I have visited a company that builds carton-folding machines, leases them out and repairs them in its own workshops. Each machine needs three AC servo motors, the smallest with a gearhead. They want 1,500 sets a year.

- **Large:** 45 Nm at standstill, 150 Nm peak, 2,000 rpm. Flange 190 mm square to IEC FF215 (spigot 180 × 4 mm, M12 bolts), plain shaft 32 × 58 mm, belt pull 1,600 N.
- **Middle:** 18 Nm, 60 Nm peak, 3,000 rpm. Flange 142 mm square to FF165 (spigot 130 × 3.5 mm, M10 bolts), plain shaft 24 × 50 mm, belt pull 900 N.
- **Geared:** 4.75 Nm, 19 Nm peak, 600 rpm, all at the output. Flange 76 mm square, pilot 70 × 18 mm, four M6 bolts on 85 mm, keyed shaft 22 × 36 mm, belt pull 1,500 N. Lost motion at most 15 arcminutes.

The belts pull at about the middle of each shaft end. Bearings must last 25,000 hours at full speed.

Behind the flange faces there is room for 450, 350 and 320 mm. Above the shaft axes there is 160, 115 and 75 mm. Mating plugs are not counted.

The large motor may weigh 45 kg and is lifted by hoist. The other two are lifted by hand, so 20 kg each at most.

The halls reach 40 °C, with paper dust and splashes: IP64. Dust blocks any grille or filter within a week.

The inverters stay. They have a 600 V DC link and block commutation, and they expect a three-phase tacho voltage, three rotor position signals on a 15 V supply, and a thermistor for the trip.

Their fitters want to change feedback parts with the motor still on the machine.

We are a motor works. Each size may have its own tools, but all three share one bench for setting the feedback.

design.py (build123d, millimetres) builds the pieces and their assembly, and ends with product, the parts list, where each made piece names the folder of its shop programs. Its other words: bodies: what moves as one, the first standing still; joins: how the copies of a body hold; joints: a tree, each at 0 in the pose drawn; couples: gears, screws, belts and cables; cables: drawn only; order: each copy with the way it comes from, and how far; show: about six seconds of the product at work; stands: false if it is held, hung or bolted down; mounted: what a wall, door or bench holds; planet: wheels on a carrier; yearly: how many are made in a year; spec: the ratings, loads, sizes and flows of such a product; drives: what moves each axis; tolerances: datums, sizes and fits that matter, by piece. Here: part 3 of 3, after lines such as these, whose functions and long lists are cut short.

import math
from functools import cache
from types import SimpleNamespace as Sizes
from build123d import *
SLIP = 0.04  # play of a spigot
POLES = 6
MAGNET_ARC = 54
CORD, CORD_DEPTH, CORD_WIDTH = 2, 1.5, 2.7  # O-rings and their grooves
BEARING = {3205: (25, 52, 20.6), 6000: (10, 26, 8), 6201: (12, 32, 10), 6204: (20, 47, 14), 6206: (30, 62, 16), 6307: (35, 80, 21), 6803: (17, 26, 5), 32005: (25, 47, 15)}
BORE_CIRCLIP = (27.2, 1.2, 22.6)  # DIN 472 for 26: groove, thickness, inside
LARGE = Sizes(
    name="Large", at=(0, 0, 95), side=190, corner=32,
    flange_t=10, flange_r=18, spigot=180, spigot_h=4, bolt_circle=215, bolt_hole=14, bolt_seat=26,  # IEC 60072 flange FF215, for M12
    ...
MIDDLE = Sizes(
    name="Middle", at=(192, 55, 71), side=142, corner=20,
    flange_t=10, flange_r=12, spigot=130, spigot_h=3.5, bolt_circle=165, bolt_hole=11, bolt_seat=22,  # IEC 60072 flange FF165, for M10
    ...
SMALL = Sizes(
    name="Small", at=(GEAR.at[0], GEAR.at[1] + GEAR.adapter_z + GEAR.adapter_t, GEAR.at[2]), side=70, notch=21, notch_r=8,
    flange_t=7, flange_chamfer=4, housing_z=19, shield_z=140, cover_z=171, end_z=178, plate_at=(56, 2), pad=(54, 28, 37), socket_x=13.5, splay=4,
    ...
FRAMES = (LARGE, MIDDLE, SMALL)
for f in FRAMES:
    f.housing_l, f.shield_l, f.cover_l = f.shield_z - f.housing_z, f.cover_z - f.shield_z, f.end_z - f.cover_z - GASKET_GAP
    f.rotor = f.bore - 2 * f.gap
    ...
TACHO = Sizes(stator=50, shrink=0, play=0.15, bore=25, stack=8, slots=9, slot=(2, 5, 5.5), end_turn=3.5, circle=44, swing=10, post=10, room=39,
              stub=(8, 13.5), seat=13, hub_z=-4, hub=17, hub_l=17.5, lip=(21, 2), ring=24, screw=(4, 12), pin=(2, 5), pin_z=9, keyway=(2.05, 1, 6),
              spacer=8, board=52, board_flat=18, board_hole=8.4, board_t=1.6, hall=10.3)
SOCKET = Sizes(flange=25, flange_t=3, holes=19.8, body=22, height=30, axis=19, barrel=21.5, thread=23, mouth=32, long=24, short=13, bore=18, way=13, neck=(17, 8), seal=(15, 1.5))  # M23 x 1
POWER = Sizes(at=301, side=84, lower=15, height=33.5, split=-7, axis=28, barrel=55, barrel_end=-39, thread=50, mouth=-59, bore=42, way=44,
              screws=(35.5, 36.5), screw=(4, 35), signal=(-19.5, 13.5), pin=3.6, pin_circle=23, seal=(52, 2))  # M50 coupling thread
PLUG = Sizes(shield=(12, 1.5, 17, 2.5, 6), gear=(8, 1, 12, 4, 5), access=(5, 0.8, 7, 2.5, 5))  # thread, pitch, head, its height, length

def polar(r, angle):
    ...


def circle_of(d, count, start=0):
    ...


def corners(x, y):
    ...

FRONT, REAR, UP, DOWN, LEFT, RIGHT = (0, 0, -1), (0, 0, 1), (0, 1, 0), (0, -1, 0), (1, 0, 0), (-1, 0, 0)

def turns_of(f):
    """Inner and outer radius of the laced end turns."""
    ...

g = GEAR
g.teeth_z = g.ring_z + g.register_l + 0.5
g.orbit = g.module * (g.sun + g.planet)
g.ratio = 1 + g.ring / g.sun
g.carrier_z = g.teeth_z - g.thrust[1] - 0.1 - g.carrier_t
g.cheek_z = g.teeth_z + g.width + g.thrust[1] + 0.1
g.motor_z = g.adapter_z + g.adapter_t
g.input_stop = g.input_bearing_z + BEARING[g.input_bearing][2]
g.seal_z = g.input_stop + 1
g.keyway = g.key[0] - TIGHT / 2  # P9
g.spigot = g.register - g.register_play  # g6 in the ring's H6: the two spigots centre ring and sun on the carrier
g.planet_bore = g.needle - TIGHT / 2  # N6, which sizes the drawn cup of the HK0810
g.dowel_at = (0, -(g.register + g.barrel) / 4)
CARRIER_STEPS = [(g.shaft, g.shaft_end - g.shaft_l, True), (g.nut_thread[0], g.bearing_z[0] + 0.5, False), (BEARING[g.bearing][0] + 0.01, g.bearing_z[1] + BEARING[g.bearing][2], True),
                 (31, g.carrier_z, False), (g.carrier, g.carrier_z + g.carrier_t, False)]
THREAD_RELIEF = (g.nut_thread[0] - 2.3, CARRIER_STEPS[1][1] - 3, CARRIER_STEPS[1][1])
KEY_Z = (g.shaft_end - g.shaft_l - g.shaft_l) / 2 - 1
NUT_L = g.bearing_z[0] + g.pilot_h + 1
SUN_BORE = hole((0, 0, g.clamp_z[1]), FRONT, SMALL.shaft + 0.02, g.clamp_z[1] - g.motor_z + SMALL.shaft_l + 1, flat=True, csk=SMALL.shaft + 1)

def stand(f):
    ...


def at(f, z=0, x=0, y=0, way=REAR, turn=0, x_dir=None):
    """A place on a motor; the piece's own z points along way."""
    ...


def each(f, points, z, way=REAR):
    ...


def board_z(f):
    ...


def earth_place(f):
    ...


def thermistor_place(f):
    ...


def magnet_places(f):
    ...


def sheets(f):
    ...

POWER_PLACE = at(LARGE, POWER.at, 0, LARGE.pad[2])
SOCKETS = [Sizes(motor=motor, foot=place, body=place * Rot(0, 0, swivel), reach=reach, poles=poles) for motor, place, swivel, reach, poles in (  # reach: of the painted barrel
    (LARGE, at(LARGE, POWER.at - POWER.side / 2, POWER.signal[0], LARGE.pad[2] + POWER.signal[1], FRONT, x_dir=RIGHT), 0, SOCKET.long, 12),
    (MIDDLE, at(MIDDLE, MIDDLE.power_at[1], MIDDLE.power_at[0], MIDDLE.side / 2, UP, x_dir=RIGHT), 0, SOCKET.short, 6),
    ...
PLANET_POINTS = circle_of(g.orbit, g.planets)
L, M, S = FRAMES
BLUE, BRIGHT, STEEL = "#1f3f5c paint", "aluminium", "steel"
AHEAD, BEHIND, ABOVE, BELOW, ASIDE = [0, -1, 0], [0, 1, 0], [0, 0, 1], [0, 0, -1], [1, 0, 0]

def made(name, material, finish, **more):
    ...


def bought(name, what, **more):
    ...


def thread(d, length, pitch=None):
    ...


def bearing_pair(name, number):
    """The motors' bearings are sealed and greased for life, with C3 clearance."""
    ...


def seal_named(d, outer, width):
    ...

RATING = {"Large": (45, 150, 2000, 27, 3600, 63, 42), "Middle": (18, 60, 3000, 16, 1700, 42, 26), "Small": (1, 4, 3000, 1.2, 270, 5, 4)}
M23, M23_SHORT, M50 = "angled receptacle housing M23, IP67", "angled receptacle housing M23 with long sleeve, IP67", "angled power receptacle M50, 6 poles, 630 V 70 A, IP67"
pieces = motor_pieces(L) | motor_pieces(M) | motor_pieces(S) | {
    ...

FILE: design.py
    **bought("Socket foot", "receptacle flange 25 x 25 for M23 housings", material="zinc", finish=BLUE, grams=12),
    **bought("Socket body", M23, material="zinc", finish=BLUE, grams=48), **bought("Socket sleeve", M23, material="brass", finish="nickel", grams=9),
    **bought("Short socket body", M23_SHORT, material="zinc", finish=BLUE, grams=42), **bought("Long socket sleeve", M23_SHORT, material="brass", finish="nickel", grams=22),
    **bought("Power insert", "M23 connector insert, 6 pins, 630 V 28 A", material="PA6-GF30 V0", finish="black plastic", grams=8),
    **bought("Signal insert", "M23 connector insert, 12 pins, 160 V 7 A", material="PA6-GF30 V0", finish="black plastic", grams=6),
    **bought("Socket seal", f"ORING {SOCKET.seal[0]}x{SOCKET.seal[1]}"), **bought("Socket screw", "ISO7045 M3x8", finish=BLUE),
    # the gear housing is painted blue but for its pilot and flange face
    **made("Gear housing", "cast steel", STEEL, inside=BLUE), **made("Ring gear", "alloy steel 42CrMo4", BLUE), **made("Input housing", "aluminium A356", BLUE),
    **made("Adapter plate", "aluminium 6061-T6", BLUE), **made("Carrier cheek", "alloy steel 42CrMo4", STEEL), **made("Bearing spacer", "steel C45", STEEL),
    **made("Output shaft", "alloy steel 42CrMo4", STEEL, threads=[{"male": True, "d": g.nut_thread[0], "pitch": g.nut_thread[1], "from": [0, 0, CARRIER_STEPS[0][1]], "to": [0, 0, THREAD_RELIEF[1]]}]),
    **made("Bearing nut", "steel C45", STEEL, threads=[{"male": False, "d": g.nut_thread[0], "pitch": g.nut_thread[1], "from": [0, 0, 0], "to": [0, 0, NUT_L]}]),
    **made("Planet", "case-hardening steel 16MnCr5", STEEL), **made("Sun gear", "case-hardening steel 16MnCr5", STEEL),
    **bought("Output key", f"parallel key DIN 6885 A {g.key[0]} x {g.key[0]} x {g.key[1]}", material="steel", finish=STEEL),
    # C = 27 kN: 70,000 h at 600 rpm under the rated belt pull. The oil reaches the gears through them; each row of rollers is drawn as a closed ring
    **bought("Output bearing inner", "tapered roller bearing 32005 X, 25 x 47 x 15: cone with rollers", material="bearing steel 100Cr6", finish=STEEL, grams=75),
    **bought("Output bearing outer", "tapered roller bearing 32005 X, 25 x 47 x 15: cup", material="bearing steel 100Cr6", finish=STEEL, grams=38),
    **bearing_pair("Input bearing", g.input_bearing),
    **bought("Input circlip", f"circlip DIN 472 {BEARING[g.input_bearing][1]} x {BORE_CIRCLIP[1]}", material="spring steel", finish="blackened steel", flexible=True),
    **bought("Output seal", seal_named(*g.seal), material="rubber FKM", finish="black rubber"), **bought("Input seal", seal_named(*g.input_seal), material="rubber FKM", finish="black rubber"),
    **made("Planet pin", "bearing steel 100Cr6", STEEL),
    **bought("Needle bearing", "drawn cup needle bearing HK0810", material="bearing steel 100Cr6", finish=STEEL, grams=4),
    **bought("Thrust washer", "hardened shim washer DIN 988 8 x 14 x 0.5", material="spring steel", finish=STEEL),
    **bought("Clamp screw", f"ISO4762 M{g.clamp_screw[0]}x{g.clamp_screw[1]}"),  # class 12.9 at 4.5 N m: the hub holds 16 N m
    **bought("Gear O-ring", f"ORING {g.register - 2 * CORD_DEPTH:g}x{CORD}"),
    **bought("Ring dowel", f"ISO2338 {g.dowel[0]}x{g.dowel[1]}"), **bought("Gear tie screw", f"ISO4762 M{g.tie[0]}x{g.tie[1]}", finish=BLUE),
    **bought("Adapter screw", f"ISO10642 M{g.adapter_screw[0]}x{g.adapter_screw[1]}"), **bought("Motor screw", "ISO4762 M5x14", finish=BLUE),
    **bought("Sealing plug", "hex socket screw plug M5 with captive seal", material="steel", finish="zinc steel", grams=1.5, threads=thread(PLUG.access[0], PLUG.access[4])),
    **bought("Oil plug", "hex socket screw plug M8x1 with captive seal", material="steel", finish=BLUE, grams=6, threads=thread(PLUG.gear[0], PLUG.gear[4], PLUG.gear[1]))}


def names(piece, count, group=0):
    """The copies of a piece, or the group-th lot of that many."""
    return [f"{piece}-{group * count + k + 1}" for k in range(count)]


def put(what, way=None, travel=20, **more):
    what = [what] if isinstance(what, str) else what
    return {"put": what, **({"from": way, "travel": travel} if way else {}), **more}


def world(place, point=(0, 0, 0)):
    return [round(v, 3) for v in (place * Pos(*point)).position]


def heading(place, way):
    return [round(b - a, 4) for a, b in zip(world(place), world(place, way))]


def socket_copies(k):
    """Body, sleeve and insert of the k-th M23 socket."""
    reach, poles = SOCKETS[k].reach, SOCKETS[k].poles
    shell, insert = sum(s.reach == reach for s in SOCKETS[:k + 1]), sum(s.poles == poles for s in SOCKETS[:k + 1])
    body, sleeve_ = ("Socket body", "Socket sleeve") if reach == SOCKET.long else ("Short socket body", "Long socket sleeve")
    return f"{body}-{shell}", f"{sleeve_}-{shell}", f"{'Power' if poles == 6 else 'Signal'} insert-{insert}"


def laminations(f):
    return names(f"{f.name} lamination", sheets(f))


def tacho_plates(f):
    return names("Tacho lamination", sheets(TACHO), FRAMES.index(f))


def rating_copy(f):
    return "Bright rating plate-1" if f is SMALL else f"Dark rating plate-{FRAMES.index(f) + 1}"


def rotor_copies(f):
    n, k = f.name, FRAMES.index(f) + 1
    return [*(f"{n} {p}-1" for p in ("shaft", "rotor sleeve", "rotor band", "front bearing inner", "rear bearing inner", "circlip")),
            *names(f"{n} magnet", POLES * f.segments), f"Tacho hub-{k}", f"Tacho pin-{k}", f"Tacho magnet-{k}", f"Tacho screw-{k}"]


def motor_joins(f):
    """Stator and sleeve are shrunk, not pressed."""
    k, one = FRAMES.index(f), lambda p: f"{f.name} {p}-1"
    return [*([plate, one("housing"), "press"] for plate in laminations(f)), [one("winding"), laminations(f)[0], "glue"], [f"Thermistor-{k + 1}", one("winding"), "glue"],
            *([one(p), one("shaft"), "press"] for p in ("rotor sleeve", "front bearing inner", "rear bearing inner")), [one("circlip"), one("shaft"), "snap"],
            *([pole, one("rotor sleeve"), "glue"] for pole in names(f"{f.name} magnet", POLES * f.segments)), [one("rotor band"), one("magnet"), "glue"],
            [one("shaft seal"), one("front shield"), "press"], *([d, one("housing"), "press"] for d in names(f"{f.name} dowel", 2) + names(f"{f.name} stator pin", 2) + names("Drive rivet", 2, k)),
            *([c, one("rear shield"), "snap"] for c in names(f"{f.name} grommet", len(f.windows))),
            [f"Tacho pin-{k + 1}", f"Tacho hub-{k + 1}", "press"], [f"Tacho magnet-{k + 1}", f"Tacho hub-{k + 1}", "glue"], [f"Tacho winding-{k + 1}", tacho_plates(f)[0], "glue"]]


def motor_order(f):
    n, k, one = f.name, FRAMES.index(f), lambda p: f"{f.name} {p}-1"
    length, pair = f.end_z + f.shaft_l, lambda p: [one(f"{p} bearing inner"), one(f"{p} bearing outer")]
    stack = lambda plates: [put(plates[0]), *(put(p, BEHIND, 5) for p in plates[1:])]
    earth = [put(one(p), heading(earth_place(f), REAR), f.shield_l + 20) for p in ("earth lug", "earth washer", "earth screw")]
    if f is SMALL:
        rods, rings, nuts = [], [], [put(names("Small tie bolt", 4), AHEAD, f.tie_l + 10)]
    else:
        rods = [put(names(f"{n} tie rod", 4), AHEAD, f.tie_l + 10)]
        rings = [put(names("Sealing ring", 4, k), AHEAD, 30)]
        nuts = [put(c, path=[[0, -14, 0], [-math.copysign(40, x), 0, math.copysign(40, y)]]) for c, (x, y) in zip(names(f"{n} tie nut", 4), corners(*f.tie_at))]
    return [
        {"group": f"{n} stator", "steps": [*stack(laminations(f)), put(one("winding"), in_place="wound"), put(f"Thermistor-{k + 1}", BEHIND)]},
        {"group": f"{n} rotor", "steps": [
            put(one("shaft")), put(one("rotor sleeve"), BEHIND, length),
            *(put(c, heading(place, (*polar(1, MAGNET_ARC / 2), 0)), 15) for c, place in zip(names(f"{n} magnet", POLES * f.segments), magnet_places(f))),
            put(one("rotor band"), in_place="wound"), put(pair("rear"), BEHIND, 80), put(one("bearing cap"), AHEAD, 130), put(pair("front"), AHEAD, 120), put(one("circlip"), AHEAD, 100),
            put(one("front shield"), AHEAD, 150), *rings, put(names(f"{n} cap screw", 4), AHEAD, 70), put(one("shaft seal"), AHEAD, 80), put(f"{n} O-ring-1", BEHIND, length)]},
        {"group": f"{n} rear end", "steps": [put(one("rear shield")), put(f"{n} O-ring-2", AHEAD, 30), put(one("wave spring"), AHEAD, 50),
                                             put(names(f"{n} grommet", len(f.windows)), AHEAD, 30), *earth]},
        {"group": f"{n} tacho rotor", "steps": [put(f"Tacho hub-{k + 1}"), put(f"Tacho pin-{k + 1}", ABOVE, 10), put(f"Tacho magnet-{k + 1}", BEHIND)]},
        {"group": f"{n} tacho stator", "steps": [*stack(tacho_plates(f)), put(f"Tacho winding-{k + 1}", in_place="wound")]},
        put(one("housing")), put(f"{n} dowel-1", AHEAD), put(f"{n} dowel-2", BEHIND), put(names(f"{n} stator pin", 2), BELOW), put(f"@{n} stator", AHEAD, length),
        put(f"@{n} rear end", BEHIND, 40), *rods, put(f"@{n} rotor", AHEAD, length), *nuts,
        put(f"@{n} tacho rotor", BEHIND, f.shield_l + 10), put(f"Tacho screw-{k + 1}", BEHIND, f.shield_l + 10), put(f"@{n} tacho stator", BEHIND, f.shield_l + 10),
        # the board's screws are tightened once the Hall edges, with the shaft driven from outside, have been turned onto the back EMF
        *(put(c, BEHIND, f.shield_l + 20) for c in (names("Board spacer", 3, k), f"Hall board-{k + 1}", names("Board screw", 3, k))),
        *([put("Power socket seal-1", ABOVE), put([*(f"Power socket {p}-1" for p in ("base", "hood", "sleeve", "insert")), *names("Power socket pin", 6)], ABOVE, 30), put(names("Power socket screw", 6), ABOVE, 70)] if f is LARGE else []),
        *(step for j, s in enumerate(SOCKETS) if s.motor is f for step in socket_order(j)),
        put(one("gasket"), BEHIND), put(names(f"{n} cover shim", 4), BEHIND), put(one("cover"), BEHIND), put(names(f"{n} cover screw", 4), BEHIND, 45),
        put(rating_copy(f), ASIDE, 5), put(names("Drive rivet", 2, k), ASIDE, 8)]


def socket_order(k):
    body, sleeve_, insert = socket_copies(k)
    up, mouth = heading(SOCKETS[k].foot, REAR), heading(SOCKETS[k].body, LEFT)
    return [put(f"Socket seal-{k + 1}", up), put(f"Socket foot-{k + 1}", up), put(names("Socket screw", 4, k), up), put([body, sleeve_], up), put(insert, mouth, 25)]


GEAR_ORDER = [
    {"group": "planets", "steps": [put("Output shaft-1"), put(names("Planet pin", 3), BEHIND, 30), put(names("Thrust washer", 3), BEHIND, 30)]},
    *({"group": f"planet {k}", "steps": [put(f"Planet-{k}"), put(f"Needle bearing-{k}", BEHIND)]} for k in (1, 2, 3)),
    {"group": "carrier", "steps": [put("@planets"), *(put(f"@planet {k}", BEHIND, 30) for k in (1, 2, 3)), put(names("Thrust washer", 3, 1), BEHIND), put("Carrier cheek-1", BEHIND),
                                   put("Output bearing inner-2", AHEAD, 110), put("Bearing spacer-1", AHEAD, 100)]},
    {"group": "sun", "steps": [put("Sun gear-1"), put("Clamp screw-1", BELOW, 30)]},
    {"group": "input side", "steps": [put("Input housing-1"), put("Gear O-ring-2", AHEAD), put("Input seal-1", BEHIND, 30), put("@sun", BEHIND, 50),
                                      put(["Input bearing inner-1", "Input bearing outer-1"], AHEAD, 30), put("Input circlip-1", AHEAD, 30)]},
    {"group": "gearhead", "steps": [
        put("Gear housing-1"), put("Ring dowel-1", BEHIND), put("Gear O-ring-1", BEHIND), put("Output bearing outer-1", AHEAD, 30), put("Output bearing outer-2", BEHIND, 30),
        put("@carrier", BEHIND, 120), put("Output bearing inner-1", AHEAD, 70),
        put("Bearing nut-1", AHEAD, 60), put("Output seal-1", AHEAD, 60), put("Output key-1", BELOW), put("Ring gear-1", BEHIND, 30), put("@input side", BEHIND, 25), put(names("Gear tie screw", 4), BEHIND, 60),
        put("Adapter plate-1", BEHIND), put(names("Adapter screw", 4), BEHIND), put("Oil plug-1", ASIDE)]}]


MOTOR_SCREWS = [put(c, path=[[0, 20, 0], [-math.copysign(15, x), 0, math.copysign(15, y)]]) for c, (x, y) in zip(names("Motor screw", 4), circle_of(S.bolt_circle, 4, 45))]


def unit(name, steps):
    """A whole motor, built aside after its subassemblies."""
    return [*(s for s in steps if "group" in s), {"group": name, "steps": [s for s in steps if "group" not in s]}]


def lead(f, d, colour, *points, aside=0):
    """A lead through points (place or None for the motor's own axes, point, direction); aside shifts one core of a pair."""
    shifted = lambda place: Pos(aside, aside, aside) * (place or stand(f))
    return {"d": d, "finish": f"{colour} plastic", "through": [["frame", world(shifted(place), p), heading(shifted(place), way)] for place, p, way in points]}


def into_socket(k, across=0, up=0, way=(0, 0)):
    """The last stretch of a lead: up through an M23 socket's foot, and round to its insert."""
    return [(SOCKETS[k].foot, (*way, 0), REAR), (SOCKETS[k].body, (SOCKET.short - 1, across, SOCKET.axis + up), LEFT)]


def motor_cables(f):
    turns_z, web_z, plug_z, m = f.stack_z + f.stack + f.end_turn, f.shield_z + f.web, board_z(f) + TACHO.board_t + 2.2, f.earth_screw[0]
    own = lambda x, y, z, way: (None, (x, y, z), way)
    power, signal = {"Large": (None, 0), "Middle": (1, 2), "Small": (3, 4)}[f.name]
    spread = corners(0.6 * f.lead, 0.6 * f.lead)
    lug, bead, plug = (earth_place(f), (0, 2.6 * m, m / 2), UP), (thermistor_place(f), (0, -3.5, 1), DOWN), own(0, TACHO.board_flat - 2, plug_z, UP)
    x, y, _ = f.windows[0]
    if f is LARGE:
        ends = [[(POWER_PLACE, (4 + u, 0, v), UP), (POWER_PLACE, (-24, POWER.axis + 2 * u, 2 * v), RIGHT)] for u, v in spread]
        phases = [[own(x + u, y + v, turns_z, REAR), own(x + u, y + v, web_z + 4, REAR), *end] for (u, v), end in zip(spread, ends)]
        earth = [lug, *ends[3]]
        cross = lambda u: [(POWER_PLACE, (-13, -16, u), UP), (POWER_PLACE, (POWER.signal[0] + 1, POWER.signal[1] + u / 2, -22), FRONT)]
        ptc = [bead, own(x - 7, y, f.shield_z + 2, REAR), own(x - 7, y, web_z + 4, REAR), *cross(-4), *into_socket(signal, 3, -2, (0, 3))]
        feedback = [plug, *cross(2), *into_socket(signal)]
    elif f is MIDDLE:
        ends = [into_socket(power, 1.5 * v, -1.5 * u, (u, v)) for u, v in spread]
        phases = [[own(f.power_at[0] - u, 44 - v, turns_z, REAR), own(f.power_at[0] - u, f.stator / 2, f.power_at[1] + v, UP), *end] for (u, v), end in zip(spread, ends)]
        earth = [lug, own(24, 40, web_z + 14, (-0.9, 0.4, 0)), *(own(*f.windows[1][:2], z, FRONT) for z in (web_z + 2, f.shield_z - 3)),
                 own(f.power_at[0] - spread[3][0], f.stator / 2, f.power_at[1] + spread[3][1], UP), *ends[3]]
        ptc = [bead, own(x, y, f.shield_z - 12, REAR), own(x, y, web_z, REAR), own(f.signal_at[0], f.stator / 2, f.signal_at[1] - 3, UP), *into_socket(signal, -3, 0, (0, -3))]
        feedback = [plug, own(f.signal_at[0], f.stator / 2, f.signal_at[1] + 1, UP), *into_socket(signal, 1, 0, (0, 1))]
    else:
        rise = lambda s, u, v: [own(s * x + u, y + v, web_z, REAR), own(s * f.socket_x + u, 26, web_z + 6.5 - v, UP)]
        ends = [[*rise(1, u, v), *into_socket(power, 2 * u, 2 * v, (-v, u))] for u, v in spread]
        phases = [[own(x + u, y + v, turns_z, REAR), *end] for (u, v), end in zip(spread, ends)]
        earth = [lug, *ends[3][1:]]
        ptc = [bead, own(-x, y, f.shield_z - 3, REAR), *rise(-1, 0, 0), *into_socket(signal, 0, 3, (-3, 0))]
        feedback = [plug, own(-6, 22.5, board_z(f), (-0.6, 0, -0.8)), own(-f.socket_x, 30, f.shield_z + 17.5, UP), *into_socket(signal, 0, -1, (1, 0))]
    out = lambda a, r, z, way: own(*polar(r, a), z, (*polar(way[0], a), way[1]))
    tacho = [[out(a, turns_of(TACHO)[1], board_z(f) - 6, (1, 0)), out(a, 23.5, board_z(f) - 1, (0, 1)), out(a, TACHO.board_flat - 1, plug_z, (-1, 0))] for a in (204, 208, 212, 216)]
    return [*(lead(f, f.lead, colour, *points) for colour, points in zip(("black", "brown", "grey"), phases)), lead(f, f.lead, "green", *earth),
            *(lead(f, 0.6, "white", *ptc, aside=s) for s in (-0.3, 0.3)), *(lead(f, 0.8, "blue", *points) for points in tacho), lead(f, 2 if f is SMALL else 3, "orange", *feedback)]


def fit(d, z, band):
    return {"at": [0, 0, z], "d": d, "size": band}


def close_fits(f):
    """The stator's seat keeps its shrink when hot, the registers keep the rotor central, and the sleeve's shrink carries the torque."""
    spigot, lands = f.register_d - SLIP, (1, f.register - 2)
    bores = [fit(f.stator, f.housing_l / 2, "JS7"), fit(f.register_d, f.housing_l - lands[1], "JS7"), *([fit(f.register_d, lands[1], "JS7")] if f.skim else [])]
    return {f"{f.name} housing": {"features": bores}, f"{f.name} front shield": {"features": [fit(spigot, f.housing_z + z, "js7") for z in lands]},
            f"{f.name} rear shield": {"features": [fit(spigot, -z, "js7") for z in lands]}, f"{f.name} rotor sleeve": {"features": [fit(f.seat, f.stack / 2, "H7")]}}


product = {
    "name": "Brushless AC servo motors: frames 190 and 142, and frame 70 with planetary gearhead",
    "yearly": 1500,
    "pieces": pieces,
    # the sun's hub can close on a small play only, and the planets' backlash leaves their pins, the ring and the sun little room to stray
    "tolerances": close_fits(L) | close_fits(M) | close_fits(S) | {
        "Sun gear": {"features": [fit(SUN_BORE.d, g.clamp_mid, "JS6")]}, "Planet": {"features": [fit(g.planet_bore, g.width / 2, "H6")]},
        "Ring gear": {"features": [fit(g.register, z, "H6") for z in (g.ring_z + g.register_l / 2, g.input_z - g.register_l / 2)]},
        "Gear housing": {"features": [fit(g.spigot, g.ring_z + g.register_l - 1, "js6")]}, "Input housing": {"features": [fit(g.spigot, g.input_z - g.register_l + 1, "js6")]},
        **{piece: {"features": [{"at": [x, y, z], "size": "H7", "position": 0.02} for x, y in PLANET_POINTS]}
           for piece, z in (("Output shaft", g.carrier_z + g.carrier_t / 2), ("Carrier cheek", g.cheek_t / 2))}},
    "bodies": {"frame": ["Large front shield-1"], "large rotor": rotor_copies(L), "middle rotor": rotor_copies(M), "small rotor": [*rotor_copies(S), "Sun gear-1", "Clamp screw-1", "Input bearing inner-1"],
               "carrier": ["Output shaft-1", "Output key-1", "Bearing nut-1", "Bearing spacer-1", "Carrier cheek-1", *names("Output bearing inner", 2), *names("Planet pin", 3), *names("Thrust washer", 6)],
               **{f"planet {k}": [f"Planet-{k}", f"Needle bearing-{k}"] for k in (1, 2, 3)}},
    # The earth screws are locked by their contact washers. Every other screw, rod and nut is set with anaerobic locker, which also seals the bearing nut's thread, and no join lists it.
    "joins": [*(j for f in FRAMES for j in motor_joins(f)), *([c, socket_copies(k)[0], "press"] for k in range(len(SOCKETS)) for c in (socket_copies(k)[2], f"Socket foot-{k + 1}")),
              *([p, c, "press"] for p in names("Planet pin", 3) for c in ("Output shaft-1", "Carrier cheek-1")), *([f"Needle bearing-{k}", f"Planet-{k}", "press"] for k in (1, 2, 3)),
              *([b, "Output shaft-1", "press"] for b in [*names("Output bearing inner", 2), "Output key-1"]), *([c, "Gear housing-1", "press"] for c in ("Output seal-1", "Ring dowel-1", *names("Output bearing outer", 2))),
              ["Input seal-1", "Input housing-1", "press"], ["Input bearing inner-1", "Sun gear-1", "press"], ["Input circlip-1", "Input housing-1", "snap"], ["Sun gear-1", "Small shaft-1", "clamp"]],
    "joints": [*({"name": f"{f.name.lower()} shaft", "type": "hinge", "on": "frame", "moves": f"{f.name.lower()} rotor", "at": world(at(f, f.front_z)), "axis": BEHIND} for f in FRAMES),
               {"name": "gear output", "type": "hinge", "on": "frame", "moves": "carrier", "at": world(at(g)), "axis": BEHIND},
               *({"name": f"planet {k + 1}", "type": "hinge", "on": "carrier", "moves": f"planet {k + 1}", "at": world(place), "axis": BEHIND} for k, place in enumerate(each(g, PLANET_POINTS, g.teeth_z + g.width / 2)))],
    "couples": [{"follows": "small shaft", "drive": "gear output", "ratio": g.ratio, "between": ["Sun gear-1", "Planet-1"], "planet": True},
                *({"follows": f"planet {k}", "drive": "gear output", "ratio": -g.ring / g.planet, "between": [f"Planet-{k}", "Ring gear-1"], "planet": True} for k in (1, 2, 3))],

    "drives": [{"joint": "gear output" if f is SMALL else f"{f.name.lower()} shaft", "by": [f"{f.name} winding-1", f"{f.name} magnet-1"],
                "rated": RATING[f.name][0] * gain, "peak": RATING[f.name][1] * gain, "speed": RATING[f.name][2] * 6 / (g.ratio if f is SMALL else 1), "brake": False}
               for f, gain in ((L, 1), (M, 1), (S, 0.95 * g.ratio))],
    # Rails, all from the inverter in its cabinet, which has the fuses, trips on the thermistor, and blocks the pulses to stop; no brake is fitted:
    #   600 V DC link, three phases: large 27 A (90 A peak, 6 mm2), middle 16 A (55 A peak, 2.5 mm2), small 1.2 A (5 A peak, 0.5 mm2).
    #   Power socket pins U, V, W to the winding (black, brown, grey; the star point lies in the end turns), earth pin to the earth screw (green).
    #   15 V, 55 mA: signal socket to J1 of the Hall board (orange, nine cores: supply, return, three Hall signals, three tacho phases and their star point).
    #   Tacho winding to J2 of the Hall board (four blue leads). Thermistor to two pins of the signal socket (two white leads).
    "cables": [c for f in FRAMES for c in motor_cables(f)],
    "order": [*unit("large motor", [*motor_order(L), put(names("Lifting eye", 2), ABOVE, 30)]), *unit("middle motor", [*motor_order(M), put("Shield plug-1", ASIDE)]),
              # the closed gearhead slides onto the motor's shaft, and its clamp screw is tightened through the plug's hole
              *unit("geared motor", [*motor_order(S), *GEAR_ORDER, put("@gearhead", AHEAD, 60), *MOTOR_SCREWS, put("Sealing plug-1", BELOW, 12)]),
              put("@large motor"), put("@middle motor", ABOVE, 250), put("@geared motor", ABOVE, 250)],
    "show": [{"move": {"large shaft": 720, "middle shaft": -1080, "gear output": 360}, "seconds": 2.5}, {"move": {"large shaft": 630, "middle shaft": -900, "gear output": 270}, "seconds": 1},
             {"move": {"large shaft": 0, "middle shaft": 0, "gear output": 0}, "seconds": 2.5}],
    "stands": False,
    "mounted": ["Large front shield-1", "Middle front shield-1", "Gear housing-1"],
    "spec": {"grams": 61500, "volts": 600, "ip": 64,
             "mates": [[copy, f"PCD {f.bolt_circle}"] for copy, f in (("Large front shield-1", L), ("Middle front shield-1", M), ("Gear housing-1", g))],
             # belt pull on the middle of each shaft end
             "loads": [{"on": copy, "newtons": pull, "way": BELOW, "at": world(at(f, z))}
                       for copy, f, z, pull in (("Large shaft-1", L, -L.shaft_l / 2, 1600), ("Middle shaft-1", M, -M.shaft_l / 2, 900), ("Output shaft-1", g, KEY_Z, 1500))]},
}
